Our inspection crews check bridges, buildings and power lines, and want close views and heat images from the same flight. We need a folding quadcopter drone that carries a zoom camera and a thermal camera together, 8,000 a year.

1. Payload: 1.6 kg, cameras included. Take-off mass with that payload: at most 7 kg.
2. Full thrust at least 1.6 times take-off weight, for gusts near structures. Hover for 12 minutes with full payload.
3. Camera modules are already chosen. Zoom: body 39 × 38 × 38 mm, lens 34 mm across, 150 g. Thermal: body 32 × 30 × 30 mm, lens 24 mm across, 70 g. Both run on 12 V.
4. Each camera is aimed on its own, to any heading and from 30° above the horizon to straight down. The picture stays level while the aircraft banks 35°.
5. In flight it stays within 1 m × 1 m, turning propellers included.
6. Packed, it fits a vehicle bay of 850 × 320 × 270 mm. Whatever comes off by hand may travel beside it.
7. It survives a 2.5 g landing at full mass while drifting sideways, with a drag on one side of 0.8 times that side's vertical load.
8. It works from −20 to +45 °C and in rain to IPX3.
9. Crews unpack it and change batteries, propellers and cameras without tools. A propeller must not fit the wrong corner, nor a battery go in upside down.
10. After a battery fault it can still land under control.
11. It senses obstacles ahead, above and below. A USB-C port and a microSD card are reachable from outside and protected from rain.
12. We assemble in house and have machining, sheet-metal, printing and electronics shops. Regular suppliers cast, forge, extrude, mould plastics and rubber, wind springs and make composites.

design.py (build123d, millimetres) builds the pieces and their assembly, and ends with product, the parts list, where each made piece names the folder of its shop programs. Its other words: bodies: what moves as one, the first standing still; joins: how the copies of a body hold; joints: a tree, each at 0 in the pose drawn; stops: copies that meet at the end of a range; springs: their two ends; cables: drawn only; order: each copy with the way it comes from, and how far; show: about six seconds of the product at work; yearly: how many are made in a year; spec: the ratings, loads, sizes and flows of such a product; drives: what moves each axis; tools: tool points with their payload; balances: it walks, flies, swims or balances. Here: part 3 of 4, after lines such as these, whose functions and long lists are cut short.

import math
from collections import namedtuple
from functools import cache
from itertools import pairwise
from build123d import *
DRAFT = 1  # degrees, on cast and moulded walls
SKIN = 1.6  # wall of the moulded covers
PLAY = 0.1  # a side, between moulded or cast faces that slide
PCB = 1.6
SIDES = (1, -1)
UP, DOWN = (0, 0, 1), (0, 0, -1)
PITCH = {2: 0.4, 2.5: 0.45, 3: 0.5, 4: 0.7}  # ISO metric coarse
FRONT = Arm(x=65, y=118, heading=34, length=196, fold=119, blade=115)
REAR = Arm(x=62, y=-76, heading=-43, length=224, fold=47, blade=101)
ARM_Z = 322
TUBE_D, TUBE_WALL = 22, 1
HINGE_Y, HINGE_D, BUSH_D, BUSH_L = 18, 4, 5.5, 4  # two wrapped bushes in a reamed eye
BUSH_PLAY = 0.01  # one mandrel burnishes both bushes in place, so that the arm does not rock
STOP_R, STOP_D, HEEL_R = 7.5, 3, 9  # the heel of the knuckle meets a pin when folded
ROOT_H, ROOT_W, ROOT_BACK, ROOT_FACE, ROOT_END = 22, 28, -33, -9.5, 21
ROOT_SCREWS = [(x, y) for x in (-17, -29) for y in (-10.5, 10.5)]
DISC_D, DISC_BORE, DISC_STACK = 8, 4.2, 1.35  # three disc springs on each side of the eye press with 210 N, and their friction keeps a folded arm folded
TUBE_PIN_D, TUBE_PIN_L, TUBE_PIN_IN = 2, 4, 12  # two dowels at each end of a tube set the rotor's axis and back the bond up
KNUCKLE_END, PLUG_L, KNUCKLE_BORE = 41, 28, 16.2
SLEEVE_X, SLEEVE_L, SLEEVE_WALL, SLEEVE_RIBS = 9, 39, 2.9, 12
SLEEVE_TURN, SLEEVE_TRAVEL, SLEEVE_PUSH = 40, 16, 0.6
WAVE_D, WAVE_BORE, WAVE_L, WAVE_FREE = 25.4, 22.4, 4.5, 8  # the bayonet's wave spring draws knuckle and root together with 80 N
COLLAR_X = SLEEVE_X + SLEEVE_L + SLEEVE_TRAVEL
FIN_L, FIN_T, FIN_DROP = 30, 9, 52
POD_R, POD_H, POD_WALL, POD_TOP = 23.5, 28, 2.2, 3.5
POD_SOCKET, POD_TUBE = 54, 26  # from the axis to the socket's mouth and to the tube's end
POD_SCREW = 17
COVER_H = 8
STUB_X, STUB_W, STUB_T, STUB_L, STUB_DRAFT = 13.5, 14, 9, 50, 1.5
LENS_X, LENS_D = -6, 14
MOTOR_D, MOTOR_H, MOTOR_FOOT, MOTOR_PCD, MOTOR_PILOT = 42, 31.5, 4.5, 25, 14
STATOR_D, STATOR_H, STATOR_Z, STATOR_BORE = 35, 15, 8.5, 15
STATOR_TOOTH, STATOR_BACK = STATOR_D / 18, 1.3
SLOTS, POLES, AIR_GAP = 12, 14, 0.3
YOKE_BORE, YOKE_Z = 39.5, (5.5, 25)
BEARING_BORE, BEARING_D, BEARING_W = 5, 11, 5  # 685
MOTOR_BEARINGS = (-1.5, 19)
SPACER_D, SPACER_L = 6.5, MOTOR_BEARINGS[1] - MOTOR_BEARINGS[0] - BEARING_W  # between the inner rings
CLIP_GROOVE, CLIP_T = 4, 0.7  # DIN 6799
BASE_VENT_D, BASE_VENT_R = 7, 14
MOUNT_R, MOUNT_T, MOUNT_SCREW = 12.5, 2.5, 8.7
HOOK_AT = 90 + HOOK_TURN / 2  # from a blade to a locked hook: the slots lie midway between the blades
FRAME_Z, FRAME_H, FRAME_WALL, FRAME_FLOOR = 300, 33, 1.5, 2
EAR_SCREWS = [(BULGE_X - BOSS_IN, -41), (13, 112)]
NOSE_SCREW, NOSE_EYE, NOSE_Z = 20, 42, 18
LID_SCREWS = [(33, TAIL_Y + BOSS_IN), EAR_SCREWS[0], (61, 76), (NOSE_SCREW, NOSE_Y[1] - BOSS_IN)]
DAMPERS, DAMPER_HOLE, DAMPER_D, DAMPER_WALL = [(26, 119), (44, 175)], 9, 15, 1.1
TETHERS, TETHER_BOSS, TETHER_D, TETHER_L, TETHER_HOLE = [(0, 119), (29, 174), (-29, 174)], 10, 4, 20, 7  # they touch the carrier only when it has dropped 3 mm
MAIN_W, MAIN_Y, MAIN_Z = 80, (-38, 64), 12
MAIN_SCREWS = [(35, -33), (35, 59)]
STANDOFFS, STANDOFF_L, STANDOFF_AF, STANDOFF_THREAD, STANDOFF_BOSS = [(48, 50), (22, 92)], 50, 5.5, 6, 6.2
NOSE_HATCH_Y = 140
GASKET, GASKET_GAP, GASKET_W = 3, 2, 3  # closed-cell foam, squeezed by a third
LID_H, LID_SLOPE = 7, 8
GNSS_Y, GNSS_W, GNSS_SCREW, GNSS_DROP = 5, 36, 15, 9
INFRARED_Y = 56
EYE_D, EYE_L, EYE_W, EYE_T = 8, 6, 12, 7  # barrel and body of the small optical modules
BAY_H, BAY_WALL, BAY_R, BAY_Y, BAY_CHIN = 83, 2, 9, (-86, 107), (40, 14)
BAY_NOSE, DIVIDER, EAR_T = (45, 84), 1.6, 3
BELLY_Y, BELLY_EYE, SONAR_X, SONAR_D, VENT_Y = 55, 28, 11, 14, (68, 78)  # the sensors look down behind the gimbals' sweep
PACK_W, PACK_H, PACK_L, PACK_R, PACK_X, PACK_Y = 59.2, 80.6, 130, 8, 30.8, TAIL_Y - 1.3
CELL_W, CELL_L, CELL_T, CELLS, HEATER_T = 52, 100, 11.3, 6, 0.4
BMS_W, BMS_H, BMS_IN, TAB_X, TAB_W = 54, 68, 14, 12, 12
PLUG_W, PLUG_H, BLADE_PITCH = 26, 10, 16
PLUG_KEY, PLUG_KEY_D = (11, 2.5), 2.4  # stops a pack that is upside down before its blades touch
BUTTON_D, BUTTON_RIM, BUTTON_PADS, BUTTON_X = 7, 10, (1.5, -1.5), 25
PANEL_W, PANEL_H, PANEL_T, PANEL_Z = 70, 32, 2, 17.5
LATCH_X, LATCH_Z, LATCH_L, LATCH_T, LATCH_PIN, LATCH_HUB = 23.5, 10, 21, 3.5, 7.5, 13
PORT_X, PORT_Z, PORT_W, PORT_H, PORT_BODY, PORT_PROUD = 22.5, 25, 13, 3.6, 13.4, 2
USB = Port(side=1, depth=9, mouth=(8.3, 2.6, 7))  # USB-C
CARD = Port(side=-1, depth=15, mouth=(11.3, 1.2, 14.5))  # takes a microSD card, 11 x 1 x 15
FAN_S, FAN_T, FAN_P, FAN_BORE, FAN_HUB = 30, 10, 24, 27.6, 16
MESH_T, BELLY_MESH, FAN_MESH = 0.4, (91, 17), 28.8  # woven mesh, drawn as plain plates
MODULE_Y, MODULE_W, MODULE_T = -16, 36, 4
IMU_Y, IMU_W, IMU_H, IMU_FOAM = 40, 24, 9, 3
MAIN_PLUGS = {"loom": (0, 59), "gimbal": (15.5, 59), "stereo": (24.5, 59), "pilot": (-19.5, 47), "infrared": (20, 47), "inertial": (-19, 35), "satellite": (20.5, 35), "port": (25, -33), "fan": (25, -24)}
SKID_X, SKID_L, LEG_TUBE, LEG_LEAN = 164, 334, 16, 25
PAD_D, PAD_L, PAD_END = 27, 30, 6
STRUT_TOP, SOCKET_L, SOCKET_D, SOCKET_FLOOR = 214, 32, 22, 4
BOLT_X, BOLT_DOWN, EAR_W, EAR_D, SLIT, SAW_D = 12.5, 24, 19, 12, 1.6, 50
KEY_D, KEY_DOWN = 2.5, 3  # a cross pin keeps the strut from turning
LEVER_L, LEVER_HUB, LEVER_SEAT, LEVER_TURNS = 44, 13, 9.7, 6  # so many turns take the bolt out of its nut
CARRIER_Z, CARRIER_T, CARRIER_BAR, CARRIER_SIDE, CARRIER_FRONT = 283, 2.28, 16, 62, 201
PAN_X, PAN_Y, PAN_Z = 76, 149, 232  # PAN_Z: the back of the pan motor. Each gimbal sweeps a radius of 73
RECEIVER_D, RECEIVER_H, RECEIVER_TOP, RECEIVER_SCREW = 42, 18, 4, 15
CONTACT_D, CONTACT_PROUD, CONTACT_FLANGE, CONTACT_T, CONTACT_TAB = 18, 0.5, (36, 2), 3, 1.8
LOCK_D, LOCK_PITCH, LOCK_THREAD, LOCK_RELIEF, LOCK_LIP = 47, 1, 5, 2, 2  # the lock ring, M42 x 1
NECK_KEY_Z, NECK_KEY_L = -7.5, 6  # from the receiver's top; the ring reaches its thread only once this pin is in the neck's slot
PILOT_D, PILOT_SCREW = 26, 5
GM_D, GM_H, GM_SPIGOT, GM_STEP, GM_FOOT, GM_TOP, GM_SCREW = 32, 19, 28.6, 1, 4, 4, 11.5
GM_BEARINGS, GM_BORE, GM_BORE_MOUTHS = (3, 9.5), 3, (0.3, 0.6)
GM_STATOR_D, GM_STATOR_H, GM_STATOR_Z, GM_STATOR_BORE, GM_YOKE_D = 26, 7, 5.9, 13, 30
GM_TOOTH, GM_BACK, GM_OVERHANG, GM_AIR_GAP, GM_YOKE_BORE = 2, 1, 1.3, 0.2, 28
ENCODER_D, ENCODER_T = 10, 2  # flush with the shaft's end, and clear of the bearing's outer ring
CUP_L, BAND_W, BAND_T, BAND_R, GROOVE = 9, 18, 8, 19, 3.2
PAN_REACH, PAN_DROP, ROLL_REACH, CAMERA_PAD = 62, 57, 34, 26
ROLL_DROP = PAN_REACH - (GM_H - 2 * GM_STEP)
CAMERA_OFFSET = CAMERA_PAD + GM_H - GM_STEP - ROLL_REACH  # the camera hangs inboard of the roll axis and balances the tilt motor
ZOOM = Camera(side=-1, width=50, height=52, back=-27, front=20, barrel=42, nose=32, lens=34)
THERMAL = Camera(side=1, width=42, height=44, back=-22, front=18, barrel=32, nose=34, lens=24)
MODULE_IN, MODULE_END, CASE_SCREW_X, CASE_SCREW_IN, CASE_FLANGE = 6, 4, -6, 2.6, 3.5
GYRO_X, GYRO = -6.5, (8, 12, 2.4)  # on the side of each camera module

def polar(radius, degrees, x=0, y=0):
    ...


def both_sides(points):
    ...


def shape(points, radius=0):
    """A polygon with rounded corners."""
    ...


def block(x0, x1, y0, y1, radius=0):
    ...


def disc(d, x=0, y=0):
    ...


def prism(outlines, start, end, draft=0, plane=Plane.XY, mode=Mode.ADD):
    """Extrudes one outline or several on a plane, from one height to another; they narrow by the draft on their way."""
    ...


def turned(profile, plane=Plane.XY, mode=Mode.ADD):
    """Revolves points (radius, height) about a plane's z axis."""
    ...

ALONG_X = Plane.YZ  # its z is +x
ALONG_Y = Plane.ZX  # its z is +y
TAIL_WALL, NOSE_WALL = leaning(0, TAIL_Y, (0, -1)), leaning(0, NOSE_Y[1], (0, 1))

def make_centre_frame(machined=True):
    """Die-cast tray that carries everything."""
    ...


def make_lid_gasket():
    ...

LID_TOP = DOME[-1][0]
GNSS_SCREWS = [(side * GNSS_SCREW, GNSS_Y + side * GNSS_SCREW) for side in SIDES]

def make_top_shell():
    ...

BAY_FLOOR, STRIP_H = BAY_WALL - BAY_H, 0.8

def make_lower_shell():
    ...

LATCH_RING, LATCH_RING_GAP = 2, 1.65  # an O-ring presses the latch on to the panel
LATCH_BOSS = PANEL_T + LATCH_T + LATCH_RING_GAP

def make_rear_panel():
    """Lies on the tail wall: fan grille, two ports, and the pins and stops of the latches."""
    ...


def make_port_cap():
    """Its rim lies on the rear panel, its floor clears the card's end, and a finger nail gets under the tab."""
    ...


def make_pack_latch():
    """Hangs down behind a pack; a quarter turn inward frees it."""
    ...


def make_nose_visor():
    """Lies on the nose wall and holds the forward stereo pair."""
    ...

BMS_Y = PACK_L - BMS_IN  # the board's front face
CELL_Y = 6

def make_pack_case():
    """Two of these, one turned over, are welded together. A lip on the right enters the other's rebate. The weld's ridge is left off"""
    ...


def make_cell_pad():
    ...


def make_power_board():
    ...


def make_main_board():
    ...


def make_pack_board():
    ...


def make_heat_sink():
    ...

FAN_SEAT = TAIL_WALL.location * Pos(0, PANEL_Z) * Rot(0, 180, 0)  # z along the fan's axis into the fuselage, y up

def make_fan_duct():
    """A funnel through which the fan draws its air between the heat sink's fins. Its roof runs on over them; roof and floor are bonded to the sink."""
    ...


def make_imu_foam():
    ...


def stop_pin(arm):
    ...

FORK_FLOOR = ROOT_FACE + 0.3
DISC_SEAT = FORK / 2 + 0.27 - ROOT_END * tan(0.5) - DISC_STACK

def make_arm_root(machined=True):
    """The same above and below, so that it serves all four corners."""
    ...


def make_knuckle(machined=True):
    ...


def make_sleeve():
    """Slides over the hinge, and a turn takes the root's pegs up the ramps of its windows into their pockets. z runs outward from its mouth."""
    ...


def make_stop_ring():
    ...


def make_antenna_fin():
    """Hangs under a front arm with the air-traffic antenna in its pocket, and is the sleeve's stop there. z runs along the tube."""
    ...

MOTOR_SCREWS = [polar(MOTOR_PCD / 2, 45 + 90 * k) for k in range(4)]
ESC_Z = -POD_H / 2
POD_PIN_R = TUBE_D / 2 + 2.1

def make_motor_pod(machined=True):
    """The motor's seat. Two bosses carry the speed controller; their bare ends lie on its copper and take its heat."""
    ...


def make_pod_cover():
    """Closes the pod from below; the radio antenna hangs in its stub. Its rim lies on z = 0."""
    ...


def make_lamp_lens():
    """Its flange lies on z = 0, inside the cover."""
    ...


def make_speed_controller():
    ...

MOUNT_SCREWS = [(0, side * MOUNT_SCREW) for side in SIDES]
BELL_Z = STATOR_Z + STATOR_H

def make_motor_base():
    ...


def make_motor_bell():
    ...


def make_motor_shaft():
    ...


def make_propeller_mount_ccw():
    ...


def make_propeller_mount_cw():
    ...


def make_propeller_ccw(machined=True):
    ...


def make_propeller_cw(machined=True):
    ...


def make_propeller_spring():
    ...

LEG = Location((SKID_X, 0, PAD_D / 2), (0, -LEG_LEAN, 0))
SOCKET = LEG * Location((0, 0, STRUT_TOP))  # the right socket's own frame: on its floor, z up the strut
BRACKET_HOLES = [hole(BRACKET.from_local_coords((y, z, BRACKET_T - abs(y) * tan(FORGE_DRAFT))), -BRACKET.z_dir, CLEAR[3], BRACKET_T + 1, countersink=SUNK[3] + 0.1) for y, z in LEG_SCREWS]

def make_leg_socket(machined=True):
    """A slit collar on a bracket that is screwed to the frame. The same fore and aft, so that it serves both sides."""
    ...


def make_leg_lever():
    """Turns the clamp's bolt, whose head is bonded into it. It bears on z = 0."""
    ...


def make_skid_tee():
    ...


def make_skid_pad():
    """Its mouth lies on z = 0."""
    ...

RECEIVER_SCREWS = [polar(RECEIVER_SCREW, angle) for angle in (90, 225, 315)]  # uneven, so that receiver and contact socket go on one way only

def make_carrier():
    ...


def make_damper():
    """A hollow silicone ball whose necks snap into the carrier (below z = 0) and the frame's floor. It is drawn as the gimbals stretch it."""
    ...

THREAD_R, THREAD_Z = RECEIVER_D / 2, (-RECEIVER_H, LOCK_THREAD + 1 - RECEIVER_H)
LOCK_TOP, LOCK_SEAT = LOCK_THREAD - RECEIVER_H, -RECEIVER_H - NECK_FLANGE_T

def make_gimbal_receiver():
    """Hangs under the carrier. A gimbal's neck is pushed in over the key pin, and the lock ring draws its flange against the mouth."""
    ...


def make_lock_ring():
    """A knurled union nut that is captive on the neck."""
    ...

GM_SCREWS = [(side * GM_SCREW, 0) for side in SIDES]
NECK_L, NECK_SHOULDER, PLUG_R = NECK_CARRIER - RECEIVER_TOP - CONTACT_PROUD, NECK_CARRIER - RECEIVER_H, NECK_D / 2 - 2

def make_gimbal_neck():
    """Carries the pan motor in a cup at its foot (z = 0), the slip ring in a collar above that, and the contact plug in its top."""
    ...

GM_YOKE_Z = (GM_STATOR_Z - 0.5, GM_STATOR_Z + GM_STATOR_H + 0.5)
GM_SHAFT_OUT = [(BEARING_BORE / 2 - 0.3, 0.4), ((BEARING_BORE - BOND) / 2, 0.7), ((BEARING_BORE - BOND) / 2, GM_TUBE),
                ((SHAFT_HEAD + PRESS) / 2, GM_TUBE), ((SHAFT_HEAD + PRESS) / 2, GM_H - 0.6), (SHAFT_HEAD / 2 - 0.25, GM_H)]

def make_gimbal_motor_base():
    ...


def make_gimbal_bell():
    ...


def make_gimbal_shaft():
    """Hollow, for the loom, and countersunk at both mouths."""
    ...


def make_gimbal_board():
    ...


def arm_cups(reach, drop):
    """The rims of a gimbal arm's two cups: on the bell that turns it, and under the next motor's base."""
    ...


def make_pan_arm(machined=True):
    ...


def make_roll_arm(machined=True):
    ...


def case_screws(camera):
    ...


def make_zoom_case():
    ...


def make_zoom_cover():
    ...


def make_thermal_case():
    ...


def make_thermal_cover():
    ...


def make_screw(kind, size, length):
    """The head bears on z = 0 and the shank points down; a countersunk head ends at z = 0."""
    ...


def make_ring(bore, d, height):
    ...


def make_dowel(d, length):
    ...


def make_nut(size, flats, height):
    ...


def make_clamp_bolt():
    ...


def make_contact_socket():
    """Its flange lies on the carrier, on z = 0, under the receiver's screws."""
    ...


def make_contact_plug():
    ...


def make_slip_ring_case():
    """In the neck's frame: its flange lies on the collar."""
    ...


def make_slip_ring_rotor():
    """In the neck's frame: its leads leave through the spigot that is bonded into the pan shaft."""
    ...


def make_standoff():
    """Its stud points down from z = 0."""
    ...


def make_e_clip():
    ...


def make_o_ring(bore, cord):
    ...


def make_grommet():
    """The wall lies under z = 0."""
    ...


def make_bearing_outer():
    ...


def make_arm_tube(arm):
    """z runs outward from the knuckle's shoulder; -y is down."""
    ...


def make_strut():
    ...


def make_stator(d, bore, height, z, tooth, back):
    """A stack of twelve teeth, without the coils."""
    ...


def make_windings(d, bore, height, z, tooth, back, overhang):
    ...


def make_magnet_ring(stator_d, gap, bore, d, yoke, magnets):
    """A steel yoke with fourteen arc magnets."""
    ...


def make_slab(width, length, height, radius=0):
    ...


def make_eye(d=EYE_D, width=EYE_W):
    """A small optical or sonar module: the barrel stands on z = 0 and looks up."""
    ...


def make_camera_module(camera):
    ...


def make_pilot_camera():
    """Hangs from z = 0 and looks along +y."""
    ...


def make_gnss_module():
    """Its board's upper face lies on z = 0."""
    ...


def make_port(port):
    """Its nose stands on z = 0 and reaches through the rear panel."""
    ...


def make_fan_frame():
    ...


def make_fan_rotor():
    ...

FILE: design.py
def make_cell():
    with BuildPart() as cell:
        Box(CELL_W, CELL_L, CELL_T, align=(Align.CENTER, Align.MIN, Align.MIN))
        fillet(cell.edges().filter_by(Axis.Y), 3)
        end = BMS_Y - PCB - CELL_Y
        for side in SIDES:  # tabs, folded against the board
            prism(shape([(CELL_L - 1, CELL_T / 2 - 0.15), (end, CELL_T / 2 - 0.15), (end, CELL_T / 2 + 2), (end - 0.3, CELL_T / 2 + 2), (end - 0.3, CELL_T / 2 + 0.15), (CELL_L - 1, CELL_T / 2 + 0.15)]),
                  side * TAB_X - TAB_W / 2, side * TAB_X + TAB_W / 2, plane=ALONG_X)
    return cell.part


def contact_blades(play=0):
    """Two power blades and two signal blades, seen from the plug's face."""
    return [block(side * x - w - play, side * x + w + play, -h - play, h + play) for side in SIDES for x, w, h in ((BLADE_PITCH / 2, 0.6, 3.2), (2, 0.4, 2))]


def make_pack_plug():
    """Stands on the pack's board, on z = 0."""
    with BuildPart() as plug:
        prism(block(-PLUG_W / 2, PLUG_W / 2, -PLUG_H / 2, PLUG_H / 2), 0, BMS_IN)
        prism(contact_blades(0.02), BMS_IN, BMS_IN - 9, mode=Mode.SUBTRACT)
        prism(disc(PLUG_KEY_D + 0.4, *PLUG_KEY), BMS_IN, BMS_IN - 11, mode=Mode.SUBTRACT)
    return plug.part


PACK_Z = FRAME_Z + BAY_FLOOR + PACK_H / 2
POWER_TOP = FRAME_Z - STANDOFF_L


def make_pack_socket():
    """Its face lies on z = 0, with the blades toward -z; it stands on the power board."""
    with BuildPart() as socket:
        prism(block(-PLUG_W / 2, PLUG_W / 2, POWER_TOP - PACK_Z, PLUG_H / 2), 0, 16)
        prism(contact_blades(), 0, -8)
        prism(disc(PLUG_KEY_D, *PLUG_KEY), 0, -10)
    return socket.part


def make_pack_button():
    """The pack's rear wall lies in its groove; it looks along -y."""
    r, rim = BUTTON_D / 2, BUTTON_RIM / 2
    with BuildPart() as button:
        turned([(0, -1), (r - 0.5, -0.7), (rim, -0.5), (rim, 0), (r, 0), (r, SKIN + PLAY), (rim, SKIN + PLAY), (rim, SKIN + 2.4), (0, SKIN + 2.4)], ALONG_Y)
    return button.part


# ---------------------------------------------------------------- where the pieces stand

FLIP = Rot(180, 0, 0)
FRAME = Pos(0, 0, FRAME_Z)
LID = Pos(0, 0, FRAME_Z + FRAME_H + GASKET_GAP)
TAIL, NOSE = FRAME * TAIL_WALL.location, FRAME * NOSE_WALL.location
MAIN = FRAME * Pos(0, 0, MAIN_Z + PCB)  # the main board's upper face
CARRIER = Pos(0, 0, CARRIER_Z)
FAN = FRAME * FAN_SEAT

Corner = namedtuple("Corner", "name side arm hand hinge level pod motor rotor bell")


def corner(name, side, arm, hand):
    """hinge: the root's frame, which is upside down on the right; level: the same with z up."""
    origin, (x, y) = (side * arm.x, arm.y, ARM_Z), polar(1, arm.heading)
    level = Plane(origin, x_dir=(side * x, y, 0), z_dir=UP).location
    motor = level * Pos(arm.length, 0, POD_H / 2)
    rotor = motor * Rot(0, 0, side * (arm.blade - arm.heading))
    return Corner(name, side, arm, hand, level * FLIP if side > 0 else level, level, level * Pos(arm.length, 0), motor, rotor, rotor * Rot(0, 0, hand * HOOK_AT))


CORNERS = [corner("front right", 1, FRONT, 1), corner("front left", -1, FRONT, -1), corner("rear right", 1, REAR, -1), corner("rear left", -1, REAR, 1)]
ON_TUBE = ALONG_X.location  # z along the tube, y up


def tube_pins(arm):
    """How far along the arm a tube's dowels stand, and at what radius they end."""
    return (KNUCKLE_END + TUBE_PIN_IN, TUBE_D / 2), (arm.length - POD_TUBE - TUBE_PIN_IN, POD_PIN_R)


Gimbal = namedtuple("Gimbal", "name side sizes receiver neck pan_arm roll_arm camera bases bells")


def gimbal(name, sizes):
    """bases and bells: the frames of the pan, roll and tilt motors' fixed and turning halves."""
    side = sizes.side
    top = Pos(side * PAN_X, PAN_Y)
    neck, rim = top * Pos(0, 0, PAN_Z - GM_STEP), PAN_Z - GM_H + GM_STEP
    pan_arm = top * Plane((0, 0, rim), x_dir=(0, -1, 0), z_dir=(-1, 0, 0)).location
    roll_arm = top * Plane((0, -ROLL_DROP, rim - PAN_DROP), x_dir=(side, 0, 0), z_dir=(0, 0, -side)).location
    camera = top * Plane((-side * CAMERA_OFFSET, 0, rim - PAN_DROP), x_dir=(0, 1, 0), z_dir=(side, 0, 0)).location
    pan_cups, roll_cups = arm_cups(PAN_REACH, PAN_DROP), arm_cups(ROLL_REACH, ROLL_DROP)
    bases = [cup * Pos(0, 0, GM_STEP) * FLIP for cup in (neck, pan_arm * pan_cups[1].location, roll_arm * roll_cups[1].location)]
    bells = [cup * Pos(0, 0, GM_STEP - GM_H) for cup in (pan_arm * pan_cups[0].location, roll_arm * roll_cups[0].location)]
    return Gimbal(name, side, sizes, top * CARRIER, neck, pan_arm, roll_arm, camera, bases, bells + [camera * Pos(0, 0, CAMERA_PAD + GM_H) * FLIP * Rot(0, 0, 90)])


GIMBALS = [gimbal("thermal", THERMAL), gimbal("zoom", ZOOM)]
GM_BASES, GM_BELLS = [base for g in GIMBALS for base in g.bases], [bell for g in GIMBALS for bell in g.bells]
HALF_TURNS = {1: Location(), -1: Rot(0, 0, 180)}
LEGS, SOCKETS = [HALF_TURNS[side] * LEG for side in SIDES], [HALF_TURNS[side] * SOCKET for side in SIDES]
CLAMPS = [socket * Plane((BOLT_X, 0, -BOLT_DOWN), x_dir=DOWN, z_dir=(0, -side, 0)).location for side, socket in zip(SIDES, SOCKETS)]  # z points aft
WASHER_T = 0.8
BUSH_Z = DISC_SEAT - BUSH_L / 2 - 0.3
LEVERS = [clamp * Pos(0, 0, EAR_W / 2 + WASHER_T) for clamp in CLAMPS]
PACKS = [Pos(side * PACK_X, PACK_Y, PACK_Z) for side in SIDES]
FORWARD = Plane((0, 0, 0), x_dir=(-1, 0, 0), z_dir=(0, 1, 0)).location
LATCHES = [TAIL * Pos(side * LATCH_X, LATCH_Z, PANEL_T) for side in SIDES]
PORT_CAPS = [TAIL * Pos(side * PORT_X, PORT_Z, PANEL_T) * HALF_TURNS[side] for side in SIDES]
CELL_Z = [(k - CELLS / 2) * CELL_T + math.copysign(HEATER_T / 2, k - CELLS / 2) for k in range(CELLS)]
WHIP_W, WHIP_L, STRIP_T = 4.4, 38, 0.8
STUB_WALL = Pos(STUB_X + STUB_T / 2 - 1.4, 0, ESC_Z + SKIN - COVER_H) * Rot(0, STUB_DRAFT - 90, 0)  # inside the stub: x up, z toward the rotor's axis
FIN_WALL = Pos(COLLAR_X, 0) * ON_TUBE * Pos(2.1, -34) * Rot(0, -90 - DRAFT, 0)  # inside the fin: x along the tube

if __name__ == "__main__":
    (centre_frame, top_shell, lower_shell, pack_case, pack_board, pack_latch, arm_root, knuckle, sleeve, motor_pod, pod_cover, lamp_lens, speed_controller) = (
        make_centre_frame(), make_top_shell(), make_lower_shell(), make_pack_case(), make_pack_board(), make_pack_latch(), make_arm_root(), make_knuckle(), make_sleeve(),
        make_motor_pod(), make_pod_cover(), make_lamp_lens(), make_speed_controller())
    antenna_fin, stop_ring, grommet, front_tube, rear_tube = make_antenna_fin(), make_stop_ring(), make_grommet(), make_arm_tube(FRONT), make_arm_tube(REAR)
    motor_base, motor_bell, motor_shaft, mount_ccw, mount_cw = make_motor_base(), make_motor_bell(), make_motor_shaft(), make_propeller_mount_ccw(), make_propeller_mount_cw()
    propeller_ccw, propeller_cw, propeller_spring, port_cap = make_propeller_ccw(), make_propeller_cw(), make_propeller_spring(), make_port_cap()
    leg_socket, leg_lever, skid_tee, skid_pad, strut = make_leg_socket(), make_leg_lever(), make_skid_tee(), make_skid_pad(), make_strut()
    damper, receiver, lock_ring, neck, pan_arm, roll_arm = make_damper(), make_gimbal_receiver(), make_lock_ring(), make_gimbal_neck(), make_pan_arm(), make_roll_arm()
    gimbal_base, gimbal_bell, gimbal_shaft, gimbal_board = make_gimbal_motor_base(), make_gimbal_bell(), make_gimbal_shaft(), make_gimbal_board()
    rotor_stator, gimbal_stator = (STATOR_D, STATOR_BORE, STATOR_H, STATOR_Z, STATOR_TOOTH, STATOR_BACK), (GM_STATOR_D, GM_STATOR_BORE, GM_STATOR_H, GM_STATOR_Z, GM_TOOTH, GM_BACK)
    stator, windings = make_stator(*rotor_stator), make_windings(*rotor_stator, 3)

    magnet_ring = make_magnet_ring(STATOR_D, AIR_GAP, YOKE_BORE, MOTOR_D, YOKE_Z, (STATOR_Z, BELL_Z - 0.1))
    small_stator, small_windings = make_stator(*gimbal_stator), make_windings(*gimbal_stator, GM_OVERHANG)
    small_magnets = make_magnet_ring(GM_STATOR_D, GM_AIR_GAP, GM_YOKE_BORE, GM_YOKE_D, GM_YOKE_Z, (GM_STATOR_Z, GM_STATOR_Z + GM_STATOR_H))
    inner_ring, outer_ring, e_clip, eye = make_ring(BEARING_BORE, 6.9, BEARING_W), make_bearing_outer(), make_e_clip(), make_eye()
    wave_spring, disc_springs, tube_pin, neck_key = make_ring(WAVE_BORE, WAVE_D, WAVE_L), make_ring(DISC_BORE, DISC_D, DISC_STACK), make_dowel(TUBE_PIN_D, TUBE_PIN_L), make_dowel(KEY_D, NECK_KEY_L)
    hinge_pin, fold_stop, key_pin, bush = make_dowel(HINGE_D, ROOT_H), make_dowel(STOP_D, ROOT_H), make_dowel(KEY_D, SOCKET_D), make_ring(HINGE_D + BUSH_PLAY, BUSH_D, BUSH_L)
    cell, cell_pad, heater, pack_plug, pack_socket = make_cell(), make_cell_pad(), make_slab(CELL_W - 7, CELL_L - 6, HEATER_T), make_pack_plug(), make_pack_socket()
    skid, sonar, standoff, clamp_bolt = make_ring(LEG_TUBE - 2 * TUBE_WALL, LEG_TUBE, SKID_L), make_eye(SONAR_D, SONAR_D + 2), make_standoff(), make_clamp_bolt()
    radio_antenna, traffic_antenna, encoder_magnet = make_slab(WHIP_L, WHIP_W, STRIP_T), make_slab(FIN_L - 6, 26, STRIP_T), make_ring(BEARING_BORE + 0.04, ENCODER_D, ENCODER_T)
    sleeving, pack_button, bearing_spacer = make_ring(BASE_VENT_D - 1, BASE_VENT_D - 0.04, POD_TOP + MOTOR_FOOT), make_pack_button(), make_ring(BEARING_BORE + 0.1, SPACER_D, SPACER_L)
    contact_plug, contact_socket, slip_case, slip_rotor, gyro = make_contact_plug(), make_contact_socket(), make_slip_ring_case(), make_slip_ring_rotor(), make_slab(*GYRO, 0.5)
    friction_ring, latch_washer, clamp_washer, clamp_nut, fan_nut = make_o_ring(LATCH_PIN, LATCH_RING), make_ring(3.7, 11, WASHER_T), make_ring(4.3, 9, WASHER_T), make_nut(4, 7, 3.2), make_nut(3, 5.5, 2.4)
    root_screw, motor_screw, power_screw, ear_screw = make_screw("cap", 3, 30), make_screw("button", 3, 8), make_screw("button", 3, 6), make_screw("cap", 2.5, 8)
    short_screw, middle_screw, long_screw = [make_screw("button", 2.5, length) for length in (6, 8, 16)]
    panel_screw, leg_screw = make_screw("button", 3, 16), make_screw("sunk", 3, 10)
    cup_screw, camera_screw, gnss_screw = make_screw("sunk", 2, 12), make_screw("pan", 2, 6), make_screw("pan", 2.2, 6.5)
    tether_bolt, tether_washer, tether_spacer, case_screw = make_screw("button", 3, 30), make_ring(3.2, 9, WASHER_T), make_ring(3.1, TETHER_D, TETHER_L), make_screw("pan", 2.2, 9.5)
    fronts, rears, (thermal, zoom) = CORNERS[:2], CORNERS[2:], GIMBALS

    assembly = Compound(children=[
        FRAME * centre_frame,  # Centre frame-1
        LID * top_shell,  # Top shell-1
        Pos(0, 0, FRAME_Z + FRAME_H) * make_lid_gasket(),  # Lid gasket-1
        *[LID * Pos(x, y, LID_H) * long_screw for x, y in both_sides(LID_SCREWS)],  # Lid screw
        LID * Pos(0, GNSS_Y, LID_TOP - GNSS_DROP) * make_gnss_module(),  # Satellite module-1
        *[LID * Pos(x, y, LID_TOP - GNSS_DROP - PCB) * FLIP * gnss_screw for x, y in GNSS_SCREWS],  # Satellite screw
        LID * Pos(0, INFRARED_Y, LID_TOP - EYE_L) * make_eye(),  # Infrared sensor-1
        FRAME * lower_shell,  # Lower shell-1
        FRAME * Pos(0, sum(VENT_Y) / 2, BAY_FLOOR) * make_slab(*BELLY_MESH, MESH_T, 2),  # Belly mesh-1
        *[FRAME * Pos(x, y, -EAR_T) * FLIP * ear_screw for x, y in both_sides(EAR_SCREWS)],  # Shell screw
        *[FRAME * Pos(side * SONAR_X, BELLY_Y, EYE_L - BAY_H) * FLIP * sonar for side in SIDES],  # Sonar
        *[FRAME * Pos(side * BELLY_EYE, BELLY_Y, EYE_L - BAY_H) * FLIP * eye for side in SIDES],  # Stereo camera
        *[NOSE * Pos(side * NOSE_EYE, NOSE_Z) * eye for side in SIDES],  # Stereo camera
        NOSE * make_nose_visor(),  # Nose visor-1
        *[NOSE * Pos(side * NOSE_SCREW, NOSE_Z, PANEL_T) * middle_screw for side in SIDES],  # Visor screw
        TAIL * make_rear_panel(),  # Rear panel-1
        TAIL * Pos(0, PANEL_Z) * make_ring(0, FAN_MESH, MESH_T),  # Fan mesh-1
        TAIL * Pos(PORT_X, PORT_Z) * make_port(USB),  # USB port-1
        TAIL * Pos(-PORT_X, PORT_Z) * make_port(CARD),  # Card reader-1
        *[place * port_cap for place in PORT_CAPS],  # Port cap
        FAN * make_fan_frame(),  # Fan frame-1
        FAN * make_fan_rotor(),  # Fan rotor-1
        *[TAIL * Pos(side * FAN_P / 2, PANEL_Z + FAN_P / 2, PANEL_T) * panel_screw for side in SIDES],  # Fan screw
        *[TAIL * Pos(side * FAN_P / 2, PANEL_Z + FAN_P / 2, -FAN_T) * FLIP * fan_nut for side in SIDES],  # Fan nut
        *[place * pack_latch for place in LATCHES],  # Pack latch
        *[place * Pos(0, 0, LATCH_T + LATCH_RING_GAP / 2) * friction_ring for place in LATCHES],  # Friction ring
        *[place * Pos(0, 0, LATCH_BOSS - PANEL_T) * latch_washer for place in LATCHES],  # Latch washer
        *[place * Pos(0, 0, LATCH_BOSS - PANEL_T + WASHER_T) * panel_screw for place in LATCHES],  # Latch screw
        MAIN * Pos(0, 0, -PCB) * make_main_board(),  # Main board-1
        *[MAIN * Pos(x, y) * short_screw for x, y in both_sides(MAIN_SCREWS)],  # Board screw
        MAIN * Pos(0, MODULE_Y) * make_slab(MODULE_W, MODULE_W, MODULE_T, 1),  # Processor module-1
        MAIN * Pos(0, MODULE_Y, MODULE_T) * make_heat_sink(),  # Heat sink-1
        FAN * make_fan_duct(),  # Fan duct-1
        MAIN * Pos(0, IMU_Y) * make_imu_foam(),  # IMU foam-1
        MAIN * Pos(0, IMU_Y, IMU_FOAM) * make_slab(IMU_W, IMU_W, IMU_H, 2),  # Inertial unit-1
        *[FRAME * Pos(x, y) * FLIP * standoff for x, y in both_sides(STANDOFFS)],  # Standoff
        Pos(0, 0, POWER_TOP - PCB) * make_power_board(),  # Power board-1
        *[Pos(x, y, POWER_TOP - PCB) * FLIP * power_screw for x, y in both_sides(STANDOFFS)],  # Power screw
        *[pack * Pos(0, PACK_L) * FORWARD * pack_socket for pack in PACKS],  # Pack socket
        *[pack * Rot(0, turn, 0) * pack_case for pack in PACKS for turn in (0, 180)],  # Pack case
        *[pack * pack_button for pack in PACKS],  # Power button
        *[pack * Pos(0, CELL_Y, z) * cell for pack in PACKS for z in CELL_Z],  # Cell
        *[pack * Rot(0, turn, 0) * Pos(0, CELL_Y, SKIN - PACK_H / 2) * cell_pad for pack in PACKS for turn in (0, 180)],  # Cell pad
        *[pack * Pos(0, CELL_Y + CELL_L / 2, CELL_Z[CELLS // 2] - HEATER_T) * heater for pack in PACKS],  # Heater foil
        *[pack * Pos(0, BMS_Y - PCB) * FORWARD * pack_board for pack in PACKS],  # Pack board
        *[pack * Pos(0, BMS_Y) * FORWARD * pack_plug for pack in PACKS],  # Pack plug
        *[c.hinge * arm_root for c in CORNERS],  # Arm root
        *[c.hinge * Pos(x, y) * (FLIP if c.side > 0 else Location()) * Pos(0, 0, ROOT_H / 2) * root_screw for c in CORNERS for x, y in ROOT_SCREWS],  # Root screw
        *[c.hinge * Pos(0, HINGE_Y, -ROOT_H / 2) * hinge_pin for c in CORNERS],  # Hinge pin
        *[c.hinge * Pos(*stop_pin(c.arm), -ROOT_H / 2) * fold_stop for c in CORNERS],  # Stop pin
        *[c.level * Pos(FORK_FLOOR, 0) * ON_TUBE * grommet for c in CORNERS],  # Grommet
        *[c.hinge * knuckle for c in CORNERS],  # Knuckle
        *[c.level * Pos(0, -c.side * HINGE_Y, side * BUSH_Z - BUSH_L / 2) * bush for c in CORNERS for side in SIDES],  # Hinge bush
        *[c.level * Pos(KNUCKLE_END, 0) * ON_TUBE * front_tube for c in fronts],  # Front tube
        *[c.level * Pos(KNUCKLE_END, 0) * ON_TUBE * rear_tube for c in rears],  # Rear tube
        *[c.level * Pos(0, -c.side * HINGE_Y, side * (DISC_SEAT + DISC_STACK / 2) - DISC_STACK / 2) * disc_springs for c in CORNERS for side in SIDES],  # Hinge spring
        *[c.level * Pos(x, 0, side * (r - TUBE_PIN_L / 2) - TUBE_PIN_L / 2) * tube_pin for c in CORNERS for x, r in tube_pins(c.arm) for side in SIDES],  # Tube pin
        *[c.level * Pos(KNUCKLE_END, 0) * ON_TUBE * wave_spring for c in CORNERS],  # Sleeve spring
        *[c.level * Pos(SLEEVE_X, 0) * ON_TUBE * Rot(0, 0, 90 + SLEEVE_TURN / 2) * sleeve for c in CORNERS],  # Sleeve
        *[c.level * Pos(COLLAR_X, 0) * ON_TUBE * antenna_fin for c in fronts],  # Antenna fin
        *[c.level * FIN_WALL * Pos(FIN_L / 2 - 1, 0) * traffic_antenna for c in fronts],  # Traffic antenna
        *[c.level * Pos(COLLAR_X, 0) * ON_TUBE * stop_ring for c in rears],  # Stop ring
        *[c.pod * motor_pod for c in CORNERS],  # Motor pod
        *[c.pod * Pos(0, 0, ESC_Z) * speed_controller for c in CORNERS],  # Speed controller
        *[c.pod * Pos(0, 0, ESC_Z) * pod_cover for c in CORNERS],  # Pod cover
        *[c.pod * Pos(LENS_X, 0, ESC_Z + SKIN - COVER_H) * lamp_lens for c in CORNERS],  # Lamp lens
        *[c.pod * STUB_WALL * Pos(-WHIP_L / 2 - 6, 0) * radio_antenna for c in CORNERS],  # Radio antenna
        *[c.pod * Pos(0, side * POD_SCREW, ESC_Z - COVER_H) * FLIP * long_screw for c in CORNERS for side in SIDES],  # Pod screw
        *[c.motor * motor_base for c in CORNERS],  # Motor base
        *[c.motor * Pos(x, y, -POD_TOP) * FLIP * motor_screw for c in CORNERS for x, y in MOTOR_SCREWS],  # Motor screw
        *[c.motor * Pos(BASE_VENT_R, 0, -POD_TOP) * sleeving for c in CORNERS],  # Lead sleeving
        *[c.motor * stator for c in CORNERS],  # Stator
        *[c.motor * windings for c in CORNERS],  # Windings
        *[c.motor * Pos(0, 0, z) * outer_ring for c in CORNERS for z in MOTOR_BEARINGS],  # Bearing outer
        *[c.motor * Pos(0, 0, z) * inner_ring for c in CORNERS for z in MOTOR_BEARINGS],  # Bearing inner
        *[c.motor * Pos(0, 0, MOTOR_BEARINGS[0] + BEARING_W) * bearing_spacer for c in CORNERS],  # Bearing spacer
        *[c.bell * motor_bell for c in CORNERS],  # Motor bell
        *[c.rotor * magnet_ring for c in CORNERS],  # Magnet ring
        *[c.rotor * motor_shaft for c in CORNERS],  # Motor shaft
        *[c.motor * Pos(0, 0, MOTOR_BEARINGS[0] - CLIP_T) * e_clip for c in CORNERS],  # Shaft clip
        *[c.bell * Pos(0, 0, MOTOR_H) * mount_ccw for c in CORNERS if c.hand > 0],  # Propeller mount CCW
        *[c.bell * Pos(0, 0, MOTOR_H) * mount_cw for c in CORNERS if c.hand < 0],  # Propeller mount CW
        *[c.bell * Pos(x, y, MOTOR_H + MOUNT_T) * short_screw for c in CORNERS for x, y in MOUNT_SCREWS],  # Mount screw
        *[c.rotor * Pos(0, 0, MOTOR_H + MOUNT_T) * propeller_spring for c in CORNERS],  # Propeller spring
        *[c.rotor * Pos(0, 0, MOTOR_H) * propeller_ccw for c in CORNERS if c.hand > 0],  # Propeller CCW
        *[c.rotor * Pos(0, 0, MOTOR_H) * propeller_cw for c in CORNERS if c.hand < 0],  # Propeller CW
        *[place * leg_socket for place in SOCKETS],  # Leg socket
        *[place * Plane(h["at"], z_dir=-Vector(h["along"])).location * leg_screw for place in SOCKETS for h in BRACKET_HOLES],  # Leg screw
        *[place * Pos(0, -SOCKET_D / 2, -KEY_DOWN) * FORWARD * key_pin for place in SOCKETS],  # Key pin
        *[place * leg_lever for place in LEVERS],  # Leg lever
        *[place * Pos(0, 0, LEVER_SEAT) * clamp_bolt for place in LEVERS],  # Clamp bolt
        *[place * Pos(0, 0, EAR_W / 2) * clamp_washer for place in CLAMPS],  # Clamp washer
        *[place * Pos(0, 0, -EAR_W / 2) * clamp_nut for place in CLAMPS],  # Clamp nut
        *[leg * strut for leg in LEGS],  # Strut
        *[leg * skid_tee for leg in LEGS],  # Skid tee
        *[leg * Pos(0, -SKID_L / 2) * FORWARD * skid for leg in LEGS],  # Skid
        *[leg * turn * Pos(0, SKID_L / 2 - PAD_L + PAD_END) * FORWARD * skid_pad for leg in LEGS for turn in HALF_TURNS.values()],  # Skid pad
        CARRIER * make_carrier(),  # Carrier-1
        *[CARRIER * Pos(x, y, CARRIER_T) * damper for x, y in both_sides(DAMPERS)],  # Damper
        *[FRAME * Pos(x, y, -TETHER_L) * tether_spacer for x, y in TETHERS],  # Tether spacer
        *[FRAME * Pos(x, y, -TETHER_L) * FLIP * tether_washer for x, y in TETHERS],  # Tether washer
        *[FRAME * Pos(x, y, -TETHER_L - WASHER_T) * FLIP * tether_bolt for x, y in TETHERS],  # Tether bolt
        CARRIER * Pos(0, CARRIER_FRONT) * make_pilot_camera(),  # Pilot camera-1
        *[CARRIER * Pos(side * PILOT_SCREW, CARRIER_FRONT, CARRIER_T) * camera_screw for side in SIDES],  # Pilot screw
        *[g.receiver * receiver for g in GIMBALS],  # Gimbal receiver
        *[g.receiver * Pos(x, y, CARRIER_T + CONTACT_FLANGE[1]) * middle_screw for g in GIMBALS for x, y in RECEIVER_SCREWS],  # Receiver screw
        *[g.receiver * Pos(0, 0, CARRIER_T) * contact_socket for g in GIMBALS],  # Contact socket
        *[g.receiver * Pos(0, THREAD_R - NECK_KEY_L, NECK_KEY_Z) * FORWARD * neck_key for g in GIMBALS],  # Neck key
        *[g.receiver * lock_ring for g in GIMBALS],  # Lock ring
        *[g.neck * neck for g in GIMBALS],  # Gimbal neck
        *[g.neck * Pos(0, 0, NECK_L - CONTACT_T) * contact_plug for g in GIMBALS],  # Contact plug
        *[g.neck * slip_case for g in GIMBALS],  # Slip ring case
        *[g.neck * slip_rotor for g in GIMBALS],  # Slip ring rotor
        *[g.camera * Pos(GYRO_X, 0, g.sizes.width / 2 - MODULE_IN) * gyro for g in GIMBALS],  # Camera gyro
        *[g.pan_arm * pan_arm for g in GIMBALS],  # Pan arm
        *[g.roll_arm * roll_arm for g in GIMBALS],  # Roll arm
        *[base * gimbal_base for base in GM_BASES],  # Gimbal motor base
        *[base * small_stator for base in GM_BASES],  # Gimbal stator
        *[base * small_windings for base in GM_BASES],  # Gimbal windings
        *[base * FLIP * gimbal_board for base in GM_BASES],  # Gimbal board
        *[base * Pos(0, 0, z) * outer_ring for base in GM_BASES for z in GM_BEARINGS],  # Bearing outer
        *[base * Pos(0, 0, z) * inner_ring for base in GM_BASES for z in GM_BEARINGS],  # Bearing inner
        *[bell * gimbal_bell for bell in GM_BELLS],  # Gimbal bell
        *[bell * small_magnets for bell in GM_BELLS],  # Gimbal magnet ring
        *[bell * gimbal_shaft for bell in GM_BELLS],  # Gimbal shaft
        *[bell * Pos(0, 0, GM_SHAFT_OUT[0][1]) * encoder_magnet for bell in GM_BELLS],  # Encoder magnet
        *[base * Pos(x, y, GM_STEP - CUP_L) * FLIP * cup_screw for base in GM_BASES for x, y in GM_SCREWS],  # Base screw
        *[bell * Pos(x, y, GM_H - GM_STEP + CUP_L) * cup_screw for g in GIMBALS for bell in g.bells[:2] for x, y in GM_SCREWS],  # Bell screw
        *[g.bells[2] * Pos(x, y, GM_H + 2) * camera_screw for g in GIMBALS for x, y in GM_SCREWS],  # Camera screw
        *[g.camera * FLIP * Pos(x, y, CASE_FLANGE) * case_screw for g in GIMBALS for x, y in case_screws(g.sizes)],  # Case screw
        thermal.camera * make_thermal_case(),  # Thermal case-1
        thermal.camera * FLIP * make_thermal_cover(),  # Thermal cover-1
        thermal.camera * make_camera_module(THERMAL),  # Thermal module-1
        zoom.camera * make_zoom_case(),  # Zoom case-1
        zoom.camera * FLIP * make_zoom_cover(),  # Zoom cover-1
        zoom.camera * make_camera_module(ZOOM),  # Zoom module-1
    ])


# ---------------------------------------------------------------- the product


def made(name, material, finish, **more):
    return {name: {"folder": name.lower().replace(" ", "_").replace("-", "_"), "material": material, "finish": finish, **more}}


def unit(name, bought, material, finish, grams, **more):
    return {name: {"bought": bought, "material": material, "finish": finish, "grams": grams, **more}}


def standard(finish="blackened steel", **parts):
    return {name.replace("_", " "): {"bought": bought, "finish": finish} for name, bought in parts.items()}


def thread(male, size, start, end, pitch=None):
    return {"male": male, "d": size, "pitch": pitch or PITCH[size], "from": start, "to": end}


BLACK, GREY, CAST, ANODISED, CARBON = "#1b1c1f plastic", "#85888c plastic", "#202124 paint", "black anodised", "#141416 plastic"
ROTOR_MOTOR = "frameless outrunner motor 3515, 400 KV, 12N14P, 25 V, 29 A"
GIMBAL_MOTOR = "frameless gimbal motor 2607, 12N14P, 12 V, 10 ohm, 0.1 N m at 1 A"
FAN_UNIT = "axial fan with brushless motor, 30 x 30 x 10, 12 V, 0.8 W, 7 m3/h"
SLIP_RING = "capsule slip ring 7.9 x 14 with flange, 8 ways of 2 A, rated for video, with leads"
PIECES = {
    **made("Centre frame", "aluminium A380", CAST), **made("Top shell", "PC-ABS", BLACK), **made("Lid gasket", "foam", "black foam"),
    **made("Lower shell", "PA6-GF30", BLACK), **made("Rear panel", "PC-ABS", BLACK), **made("Nose visor", "PC-ABS", BLACK), **made("Pack latch", "acetal (POM)", BLACK),
    **made("Pack case", "PC-ABS V0", GREY), **made("Cell pad", "foam", "grey foam"), **made("Heat sink", "aluminium 6063-T6", "aluminium"), **made("IMU foam", "foam", "grey foam"),
    **made("Fan duct", "PC-ABS", BLACK), **made("Port cap", "silicone", "black rubber"),
    **made("Main board", "FR4", "green"), **made("Power board", "FR4", "green"), **made("Pack board", "FR4", "green"), **made("Speed controller", "FR4", "green"), **made("Gimbal board", "FR4", "green"),
    **made("Arm root", "aluminium A380", CAST), **made("Knuckle", "aluminium A380", CAST), **made("Sleeve", "PA6-GF30", BLACK), **made("Stop ring", "PA6-GF30", BLACK),
    **made("Antenna fin", "PC-ABS", BLACK), **made("Motor pod", "aluminium A380", CAST), **made("Pod cover", "PC-ABS", BLACK), **made("Lamp lens", "PC", "clear"),
    **made("Motor base", "aluminium 6061-T6", ANODISED), **made("Motor bell", "aluminium 6061-T6", ANODISED), **made("Motor shaft", "stainless steel 420", "steel"),
    **made("Propeller mount CCW", "PA6-GF30", BLACK), **made("Propeller mount CW", "PA6-GF30", BLACK), **made("Propeller spring", "stainless steel 304", "steel"),
    **made("Propeller CCW", "PA6-GF30", BLACK), **made("Propeller CW", "PA6-GF30", BLACK),
    **made("Leg socket", "aluminium 6061-T6", ANODISED), **made("Leg lever", "aluminium A380", CAST), **made("Skid tee", "PA6-GF30", BLACK), **made("Skid pad", "rubber EPDM", "black rubber"),
    **made("Carrier", "aluminium 5052-H32", ANODISED), **made("Damper", "silicone", "black rubber"),
    **made("Gimbal receiver", "aluminium 6061-T6", ANODISED, threads=[thread(True, RECEIVER_D, (0, 0, THREAD_Z[0]), (0, 0, THREAD_Z[1]), LOCK_PITCH)]),
    **made("Lock ring", "aluminium 6061-T6", ANODISED, threads=[thread(False, RECEIVER_D, (0, 0, LOCK_TOP), (0, 0, -RECEIVER_H), LOCK_PITCH)]),
    **made("Gimbal neck", "PA6-GF30", BLACK), **made("Pan arm", "PA6-GF30", BLACK), **made("Roll arm", "PA6-GF30", BLACK),
    **made("Gimbal motor base", "aluminium 6061-T6", ANODISED), **made("Gimbal bell", "aluminium 6061-T6", ANODISED), **made("Gimbal shaft", "stainless steel 303", "steel"),
    **made("Zoom case", "PC-ABS", BLACK), **made("Zoom cover", "PC-ABS", BLACK), **made("Thermal case", "PC-ABS", BLACK), **made("Thermal cover", "PC-ABS", BLACK),
    **unit("Front tube", "carbon fibre tube 22 x 20, cut to 129, cross-drilled at both ends, with a cable slot", "carbon fibre", CARBON, 13),
    **unit("Rear tube", "carbon fibre tube 22 x 20, cut to 157, cross-drilled at both ends", "carbon fibre", CARBON, 16),
    **unit("Strut", "carbon fibre tube 16 x 14, cut to 204, notched", "carbon fibre", CARBON, 15), **unit("Skid", "carbon fibre tube 16 x 14, cut to 334", "carbon fibre", CARBON, 24),
    **unit("Stator", ROTOR_MOTOR, "laminated silicon steel", "steel", 42), **unit("Windings", ROTOR_MOTOR, "enamelled copper", "copper", 38),
    **unit("Magnet ring", ROTOR_MOTOR, "steel ring with neodymium magnets", "blackened steel", 45),
    **unit("Gimbal stator", GIMBAL_MOTOR, "laminated silicon steel", "steel", 11), **unit("Gimbal windings", GIMBAL_MOTOR, "enamelled copper", "copper", 7),
    **unit("Gimbal magnet ring", GIMBAL_MOTOR, "steel ring with neodymium magnets", "nickel", 9),
    **unit("Encoder magnet", f"ring magnet {ENCODER_D} x {BEARING_BORE} x {ENCODER_T}, N42SH, diametric", "neodymium", "nickel", 0.9),
    **unit("Hinge bush", "wrapped composite bush 4 x 5.5 x 4, burnished after fitting", "steel, bronze and PTFE", "steel", 0.3),
    **unit("Cell", "lithium polymer pouch cell 3.8 V, 7.66 Ah, 10 C, 11.3 x 52 x 100", "lithium polymer", "aluminium", 128),
    **unit("Heater foil", "heater foil 24 V 20 W with thermistor, thermostat and thermal fuse, 45 x 94", "polyimide", "amber plastic", 2),
    **unit("Pack plug", "battery blade connector 2 + 2 poles, 50 A, keyed, receptacle", "nylon and brass", BLACK, 7),
    **unit("Pack socket", "battery blade connector 2 + 2 poles, 50 A, keyed, right-angle header", "nylon and brass", BLACK, 9),
    **unit("Power button", "sealed membrane push button 10 mm with metal dome and leads, 24 V 50 mA", "plastic and steel", BLACK, 0.5),
    **unit("Processor module", "video and radio processor module 36 x 36, shielded, 5 V 6 W", "shielded board", "nickel", 14),
    **unit("Inertial unit", "inertial module with two IMUs and two barometers, 3.3 V", "aluminium case", "aluminium", 12),
    **unit("Satellite module", "GNSS receiver module with patch antenna and compass, 5 V", "board and ceramic", "beige plastic", 16),
    **unit("Stereo camera", "camera module 12 x 12, global shutter, 50 degree lens, video on one coax, sync input, 3.3 V", "plastic and glass", "#0c1220 plastic", 2),
    **unit("Infrared sensor", "infrared range sensor module 12 x 12, 5 m, 3.3 V", "plastic and glass", "#200a0a plastic", 2),
    **unit("Sonar", "ultrasonic range module 14 mm, 40 kHz, 5 V", "aluminium and ceramic", ANODISED, 4),
    **unit("Pilot camera", "FPV camera in housing 26 mm, 5 V", "plastic and glass", BLACK, 18, threads=[thread(False, 2, (side * PILOT_SCREW, 0, 0), (side * PILOT_SCREW, 0, -5)) for side in SIDES]),
    **unit("Zoom module", "zoom block camera module, 12 V 4 W", "metal and glass", "#0c1220 plastic", 150),
    **unit("Thermal module", "thermal camera core 640 x 512 with lens, 12 V 1.5 W", "metal and germanium", "#241a2c plastic", 70),
    **unit("Radio antenna", "strip antenna 2.4 and 5.8 GHz, 38 x 4.4", "FR4", "white plastic", 0.5), **unit("Traffic antenna", "strip antenna 1090 MHz, 24 x 26", "FR4", "white plastic", 1),
    **unit("USB port", "USB-C socket with its CC resistors and a four-core lead", "steel and plastic", "nickel", 2),
    **unit("Card reader", "microSD card socket, push-push, with an eight-core lead", "steel and plastic", "nickel", 2),
    **unit("Contact socket", "round spring-contact connector, 10 poles, 3 A, flanged socket", "plastic and brass", BLACK, 6),
    **unit("Contact plug", "round spring-contact connector, 10 poles, 3 A, keyed pad side", "FR4 and gold", "green", 4),
    **unit("Fan frame", FAN_UNIT, "pbt, glass-filled", "black plastic", 5.2), **unit("Fan rotor", FAN_UNIT, "pbt, glass-filled", "dark grey plastic", 3.6),
    **unit("Standoff", "male-female hexagon standoff M3 x 50 + 6, 5.5 across flats, brass", "brass", "brass", 11.13,
           threads=[thread(True, 3, (0, 0, -0.75), (0, 0, -STANDOFF_THREAD)), thread(False, 3, (0, 0, STANDOFF_L), (0, 0, STANDOFF_L - STANDOFF_THREAD))]),
    **unit("Slip ring case", SLIP_RING, "plastic and gold", BLACK, 2), **unit("Slip ring rotor", SLIP_RING, "plastic and gold", BLACK, 0.8),
    **unit("Camera gyro", "three-axis gyro and accelerometer module 8 x 12, serial, 5 to 16 V", "shielded board", "nickel", 0.8),
    **unit("Sleeve spring", f"crest-to-crest wave spring {WAVE_D} x {WAVE_BORE}, free length {WAVE_FREE}, 80 N at {WAVE_L}, stainless", "stainless spring steel", "steel", 2),
    **unit("Hinge spring", f"three disc springs DIN 2093 A 8 x 4.2 x 0.4 in series, free length 1.8, 210 N at {DISC_STACK}", "spring steel", "blackened steel", 0.35),
    **unit("Bearing spacer", f"bearing spacer {SPACER_D} x 5.1 x {SPACER_L}, aluminium", "aluminium", "aluminium", 0.5),
    **unit("Tether spacer", "spacer tube 4 x 3.1 x 20, stainless steel", "stainless steel", "steel", 0.8),
    **unit("Belly mesh", "woven stainless mesh, 0.2 mm wire, 1.6 mm openings, cut to 91 x 17", "stainless steel", "steel", 0.4),
    **unit("Fan mesh", "woven stainless mesh, 0.2 mm wire, 1.6 mm openings, cut to a 28.8 mm disc", "stainless steel", "steel", 0.2),
    **unit("Latch washer", "large or penny washer ISO7093 M3.5, 11 x 0.8, zinc steel", "steel", "zinc steel", 0.5),
    **unit("Tether washer", "large or penny washer ISO7093 M3, 9 x 0.8, zinc steel", "steel", "zinc steel", 0.4),
    # Dowels, the fan's nuts and screws into metal (all but the clamp bolts) also get locking compound, which is listed as no join
    **standard(Lid_screw="ISO7380 M2.5x16", Satellite_screw="TAPPING 2.2x6.5", Shell_screw="ISO4762 M2.5x8", Visor_screw="ISO7380 M2.5x8", Fan_screw="ISO7380 M3x16", Fan_nut="ISO4032 M3",
               Latch_screw="ISO7380 M3x16", Board_screw="ISO7380 M2.5x6", Power_screw="ISO7380 M3x6", Root_screw="ISO4762 M3x30", Pod_screw="ISO7380 M2.5x16",
               Motor_screw="ISO7380 M3x8", Shaft_clip="DIN6799 4", Mount_screw="ISO7380 M2.5x6", Leg_screw="ISO10642 M3x10", Clamp_bolt="ISO4017 M4x30", Clamp_washer="ISO7089 M4",
               Clamp_nut="ISO4032 M4", Pilot_screw="ISO7045 M2x6", Receiver_screw="ISO7380 M2.5x8", Base_screw="ISO10642 M2x12", Bell_screw="ISO10642 M2x12", Camera_screw="ISO7045 M2x6",
               Case_screw="TAPPING 2.2x9.5", Tether_bolt="ISO7380 M3x30"),
    **standard("steel", Hinge_pin="ISO2338 4x22", Stop_pin="ISO2338 3x22", Key_pin="ISO2338 2.5x22", Tube_pin="ISO2338 2x4", Neck_key="ISO2338 2.5x6", Bearing_outer="BEARING 685", Bearing_inner="BEARING 685"),
    "Friction ring": {"bought": "ORING 7.5x2", "finish": "black rubber"},
    **unit("Lead sleeving", "coated glass sleeving 6 x 0.5, cut to 8", "glass braid and acrylic", "black rubber", 0.1),
    **unit("Grommet", "rubber grommet for a 10 mm hole, 10 x 7, 1.5 mm panel", "rubber", "black rubber", 0.68, flexible=True),
}


def copies(name, first, count=None):
    """Copies 1 to first of a piece, or the first-th set of count copies."""
    return [f"{name}-{n}" for n in (range(1, first + 1) if count is None else range(count * (first - 1) + 1, count * first + 1))]


def each(number, *names):
    return [f"{name}-{number}" for name in names]


def at(place, *point):
    return [round(v, 3) for v in (place * Pos(*point)).position]


def way(place, *direction):
    return [round(v, 5) for v in (place * Pos(*direction)).position - place.position]


def put(names, place, direction, travel, **more):
    return {"put": names if isinstance(names, list) else [names], "from": way(place, *direction), "travel": travel, **more}


def group(name, first, *steps):
    return {"group": name, "steps": [{"put": first if isinstance(first, list) else [first]}, *steps]}


def hinge(name, on, place, direction, limits=None, **more):
    return {"name": name, "type": "hinge", "on": on, "moves": name, "at": at(place, 0, 0, 0), "axis": way(place, *direction), **({"range": limits} if limits else {}), **more}


def leg_of(body, place, *points):
    """A stretch of a cable on one body: (x, y, z, and its direction there) in the frame of a place."""
    return [[body, at(place, *p[:3]), way(place, *p[3:])] for p in points]


def cable(d, finish, *stretches):
    return {"d": d, "finish": finish, "through": [point for stretch in stretches for point in stretch]}


WORLD, AHEAD, AFT, OUT, IN = Location(), (0, 1, 0), (0, -1, 0), (1, 0, 0), (-1, 0, 0)
BODIES, JOINS, JOINTS, STOPS, DRIVES, SPRINGS, CABLES = {"frame": []}, [], [], [], [], [], []
ARM_STEPS, PROPELLER_STEPS, GIMBAL_STEPS, LEG_STEPS, PACK_STEPS = [], [], [], [], []

def motor(name, place, number, base, stator, windings, bell, magnets, shaft, keeper, spacers=()):
    """Joins and builds a motor on its two bearings; gives the copies that stand, those that turn, and the steps."""
    outers, inners = copies("Bearing outer", number, 2), copies("Bearing inner", number, 2)
    # The outer rings are pressed in and the shaft slides through the inner ones. Its head is pressed in with retaining compound
    JOINS.extend([[stator, base, "glue"], [magnets, bell, "glue"], [shaft, bell, "press"], *[[ring, base, "press"] for ring in outers]])
    steps = [group(name + " foot", base, put([outers[0], inners[0]], place, DOWN, 12), *[put(spacer, place, UP, 25) for spacer in spacers],
                   put([outers[1], inners[1]], place, UP, 12), put([stator, windings], place, UP, 25)),
             group(name + " bell", bell, put(shaft, place, DOWN, 25), put(magnets, place, DOWN, 12)),
             group(name + " motor", f"@{name} foot", put(f"@{name} bell", place, UP, 40), keeper)]
    return [base, stator, windings, *outers], [bell, magnets, shaft, *inners, *spacers], steps


def ready_to_fold(c):
    """The sleeve is drawn back and the propeller lies along its arm."""
    return {c.name + " sleeve.turn": -SLEEVE_TURN, c.name + " sleeve.slide": SLEEVE_TRAVEL, c.name + " rotor": c.side * (c.arm.heading - c.arm.blade)}


# Electrics. Two packs of 22.8 V, 7.66 Ah meet on the power board. On each pack board are fuses, a monitor with its switch, and a bus that opens with it. The pack's button wakes the monitor, which
# powers all else on that board; a thermistor in the heater foil reads the middle of the stack.
# 22.8 V, 36 A in hover, 76 A at full thrust, 92 A peak (46 A a pack): power board, XT60 and 5 mm harness (2 x 16 AWG and CAN, in a braid), speed controller (23 A peak; it measures its current
# and temperature), three 2 mm leads, rotor motor (13 A in hover, 29 A peak); the controller also lights its lamp.
# 12 V, 3 A for each gimbal, from a converter and fuse of its own on the power board: 2.4 mm feed, contacts, pan board, slip ring, then a 2 mm loom of four cores through the hollow shafts to the
# roll and tilt boards, the camera and its gyro. Each board reads its ring magnet and drives its motor over three 0.6 mm leads (1 A peak in 10 ohm, 0.83 A from the rail); a gimbal takes 2.9 A at most.
# Each loom is plugged at its far board; its bare ends are drawn through the shaft and soldered to the near one. Commands come from the main board in a 1.4 mm lead.
# 12 V, 3 A (1.5 A used) for flight alone, from a third converter and fuse: 3 mm loom to the main board, then the fan (1 mm lead) and the rails below.
# 5 V, 3 A on the main board: processor module, satellite module, pilot camera, sonars. 3.3 V, 0.8 A: flight controller, inertial unit, infrared sensor.
# A second 3.3 V, 0.8 A: the four stereo cameras and the card reader (1.4 mm leads). The USB port's 5 V is only sensed.
# Coax joins the processor module to the antennas in the pod stubs and the fins. There is no stop button: the controllers stop when commands cease, and the packs switch off or pull out.
# Sensor leads within reach of each other share a plug only where they share a pin-out: JST SH of 4 poles for the stereo cameras, of 5 for the pilot camera and the sonars, of 6 for the inertial unit;
# JST GH of 4 poles for the gimbals, of 5 for the infrared sensor, of 6 for the satellite module.
# The plugs on the leads and the boards' varnish are not drawn
HARNESS, COAX, PHASE, LEAD, LOOM, MICRO_LOOM = 5, 1.2, 2, 1.4, 2.4, 2
SLACK_R, SLACK_QUARTERS = 9, 6
COIL_R, COIL_QUARTERS = 5.2, 10
MAIN_TOP, SOCKET_H = FRAME_Z + MAIN_Z + PCB, 3


def plugged(socket, side=1):
    x, y = MAIN_PLUGS[socket]
    return leg_of("frame", WORLD, (side * x, y, MAIN_TOP + SOCKET_H, *UP))


def slack(x, y, heights, side=1):
    """A service loop about an upright axis: with its 85 mm a cover is held beside the frame while its leads are plugged in."""
    rise = (heights[1] - heights[0]) / SLACK_QUARTERS
    turns = [(polar(SLACK_R, 90 * n, x, y), polar(SLACK_R * math.pi / 2, 90 * n + 90)) for n in range(SLACK_QUARTERS + 1)]
    return leg_of("frame", WORLD, *[(side * u, v, heights[0] + n * rise, side * du, dv, rise) for n, ((u, v), (du, dv)) in enumerate(turns)])


def to_socket(side, x, y):
    """Along the neck, down through its hatch, and over the carrier to a gimbal's contact socket."""
    y, z = PAN_Y + y - 3, FRAME_Z - 5
    return leg_of("frame", WORLD, (side * x, 100, MAIN_TOP + 2, *AHEAD), (side * x, NOSE_HATCH_Y - 12, MAIN_TOP + 1, *AHEAD), (side * x, NOSE_HATCH_Y, FRAME_Z + 1, *DOWN),
                  (side * (x + 8), y - 6, z - 3, side, 0.3, 0), (side * (PAN_X - 24), y, z, side, 0, 0), (side * (PAN_X - 9), y, z, side, 0, 0),
                  (side * (PAN_X - 1), y, CARRIER_Z + CARRIER_T + CONTACT_FLANGE[1], *DOWN))


def coiled(c, phase):
    """A fold draws up to 30 mm of cable out of the arm, where it lies in a loose helix."""
    start, step = KNUCKLE_END + 8, (c.arm.length - POD_TUBE - KNUCKLE_END - 20) / COIL_QUARTERS
    return leg_of(c.name + " arm", c.level, *[(start + n * step, *polar(COIL_R, phase + 90 * n), step, *polar(COIL_R * math.pi / 2, phase + 90 * (n + 1))) for n in range(COIL_QUARTERS + 1)])
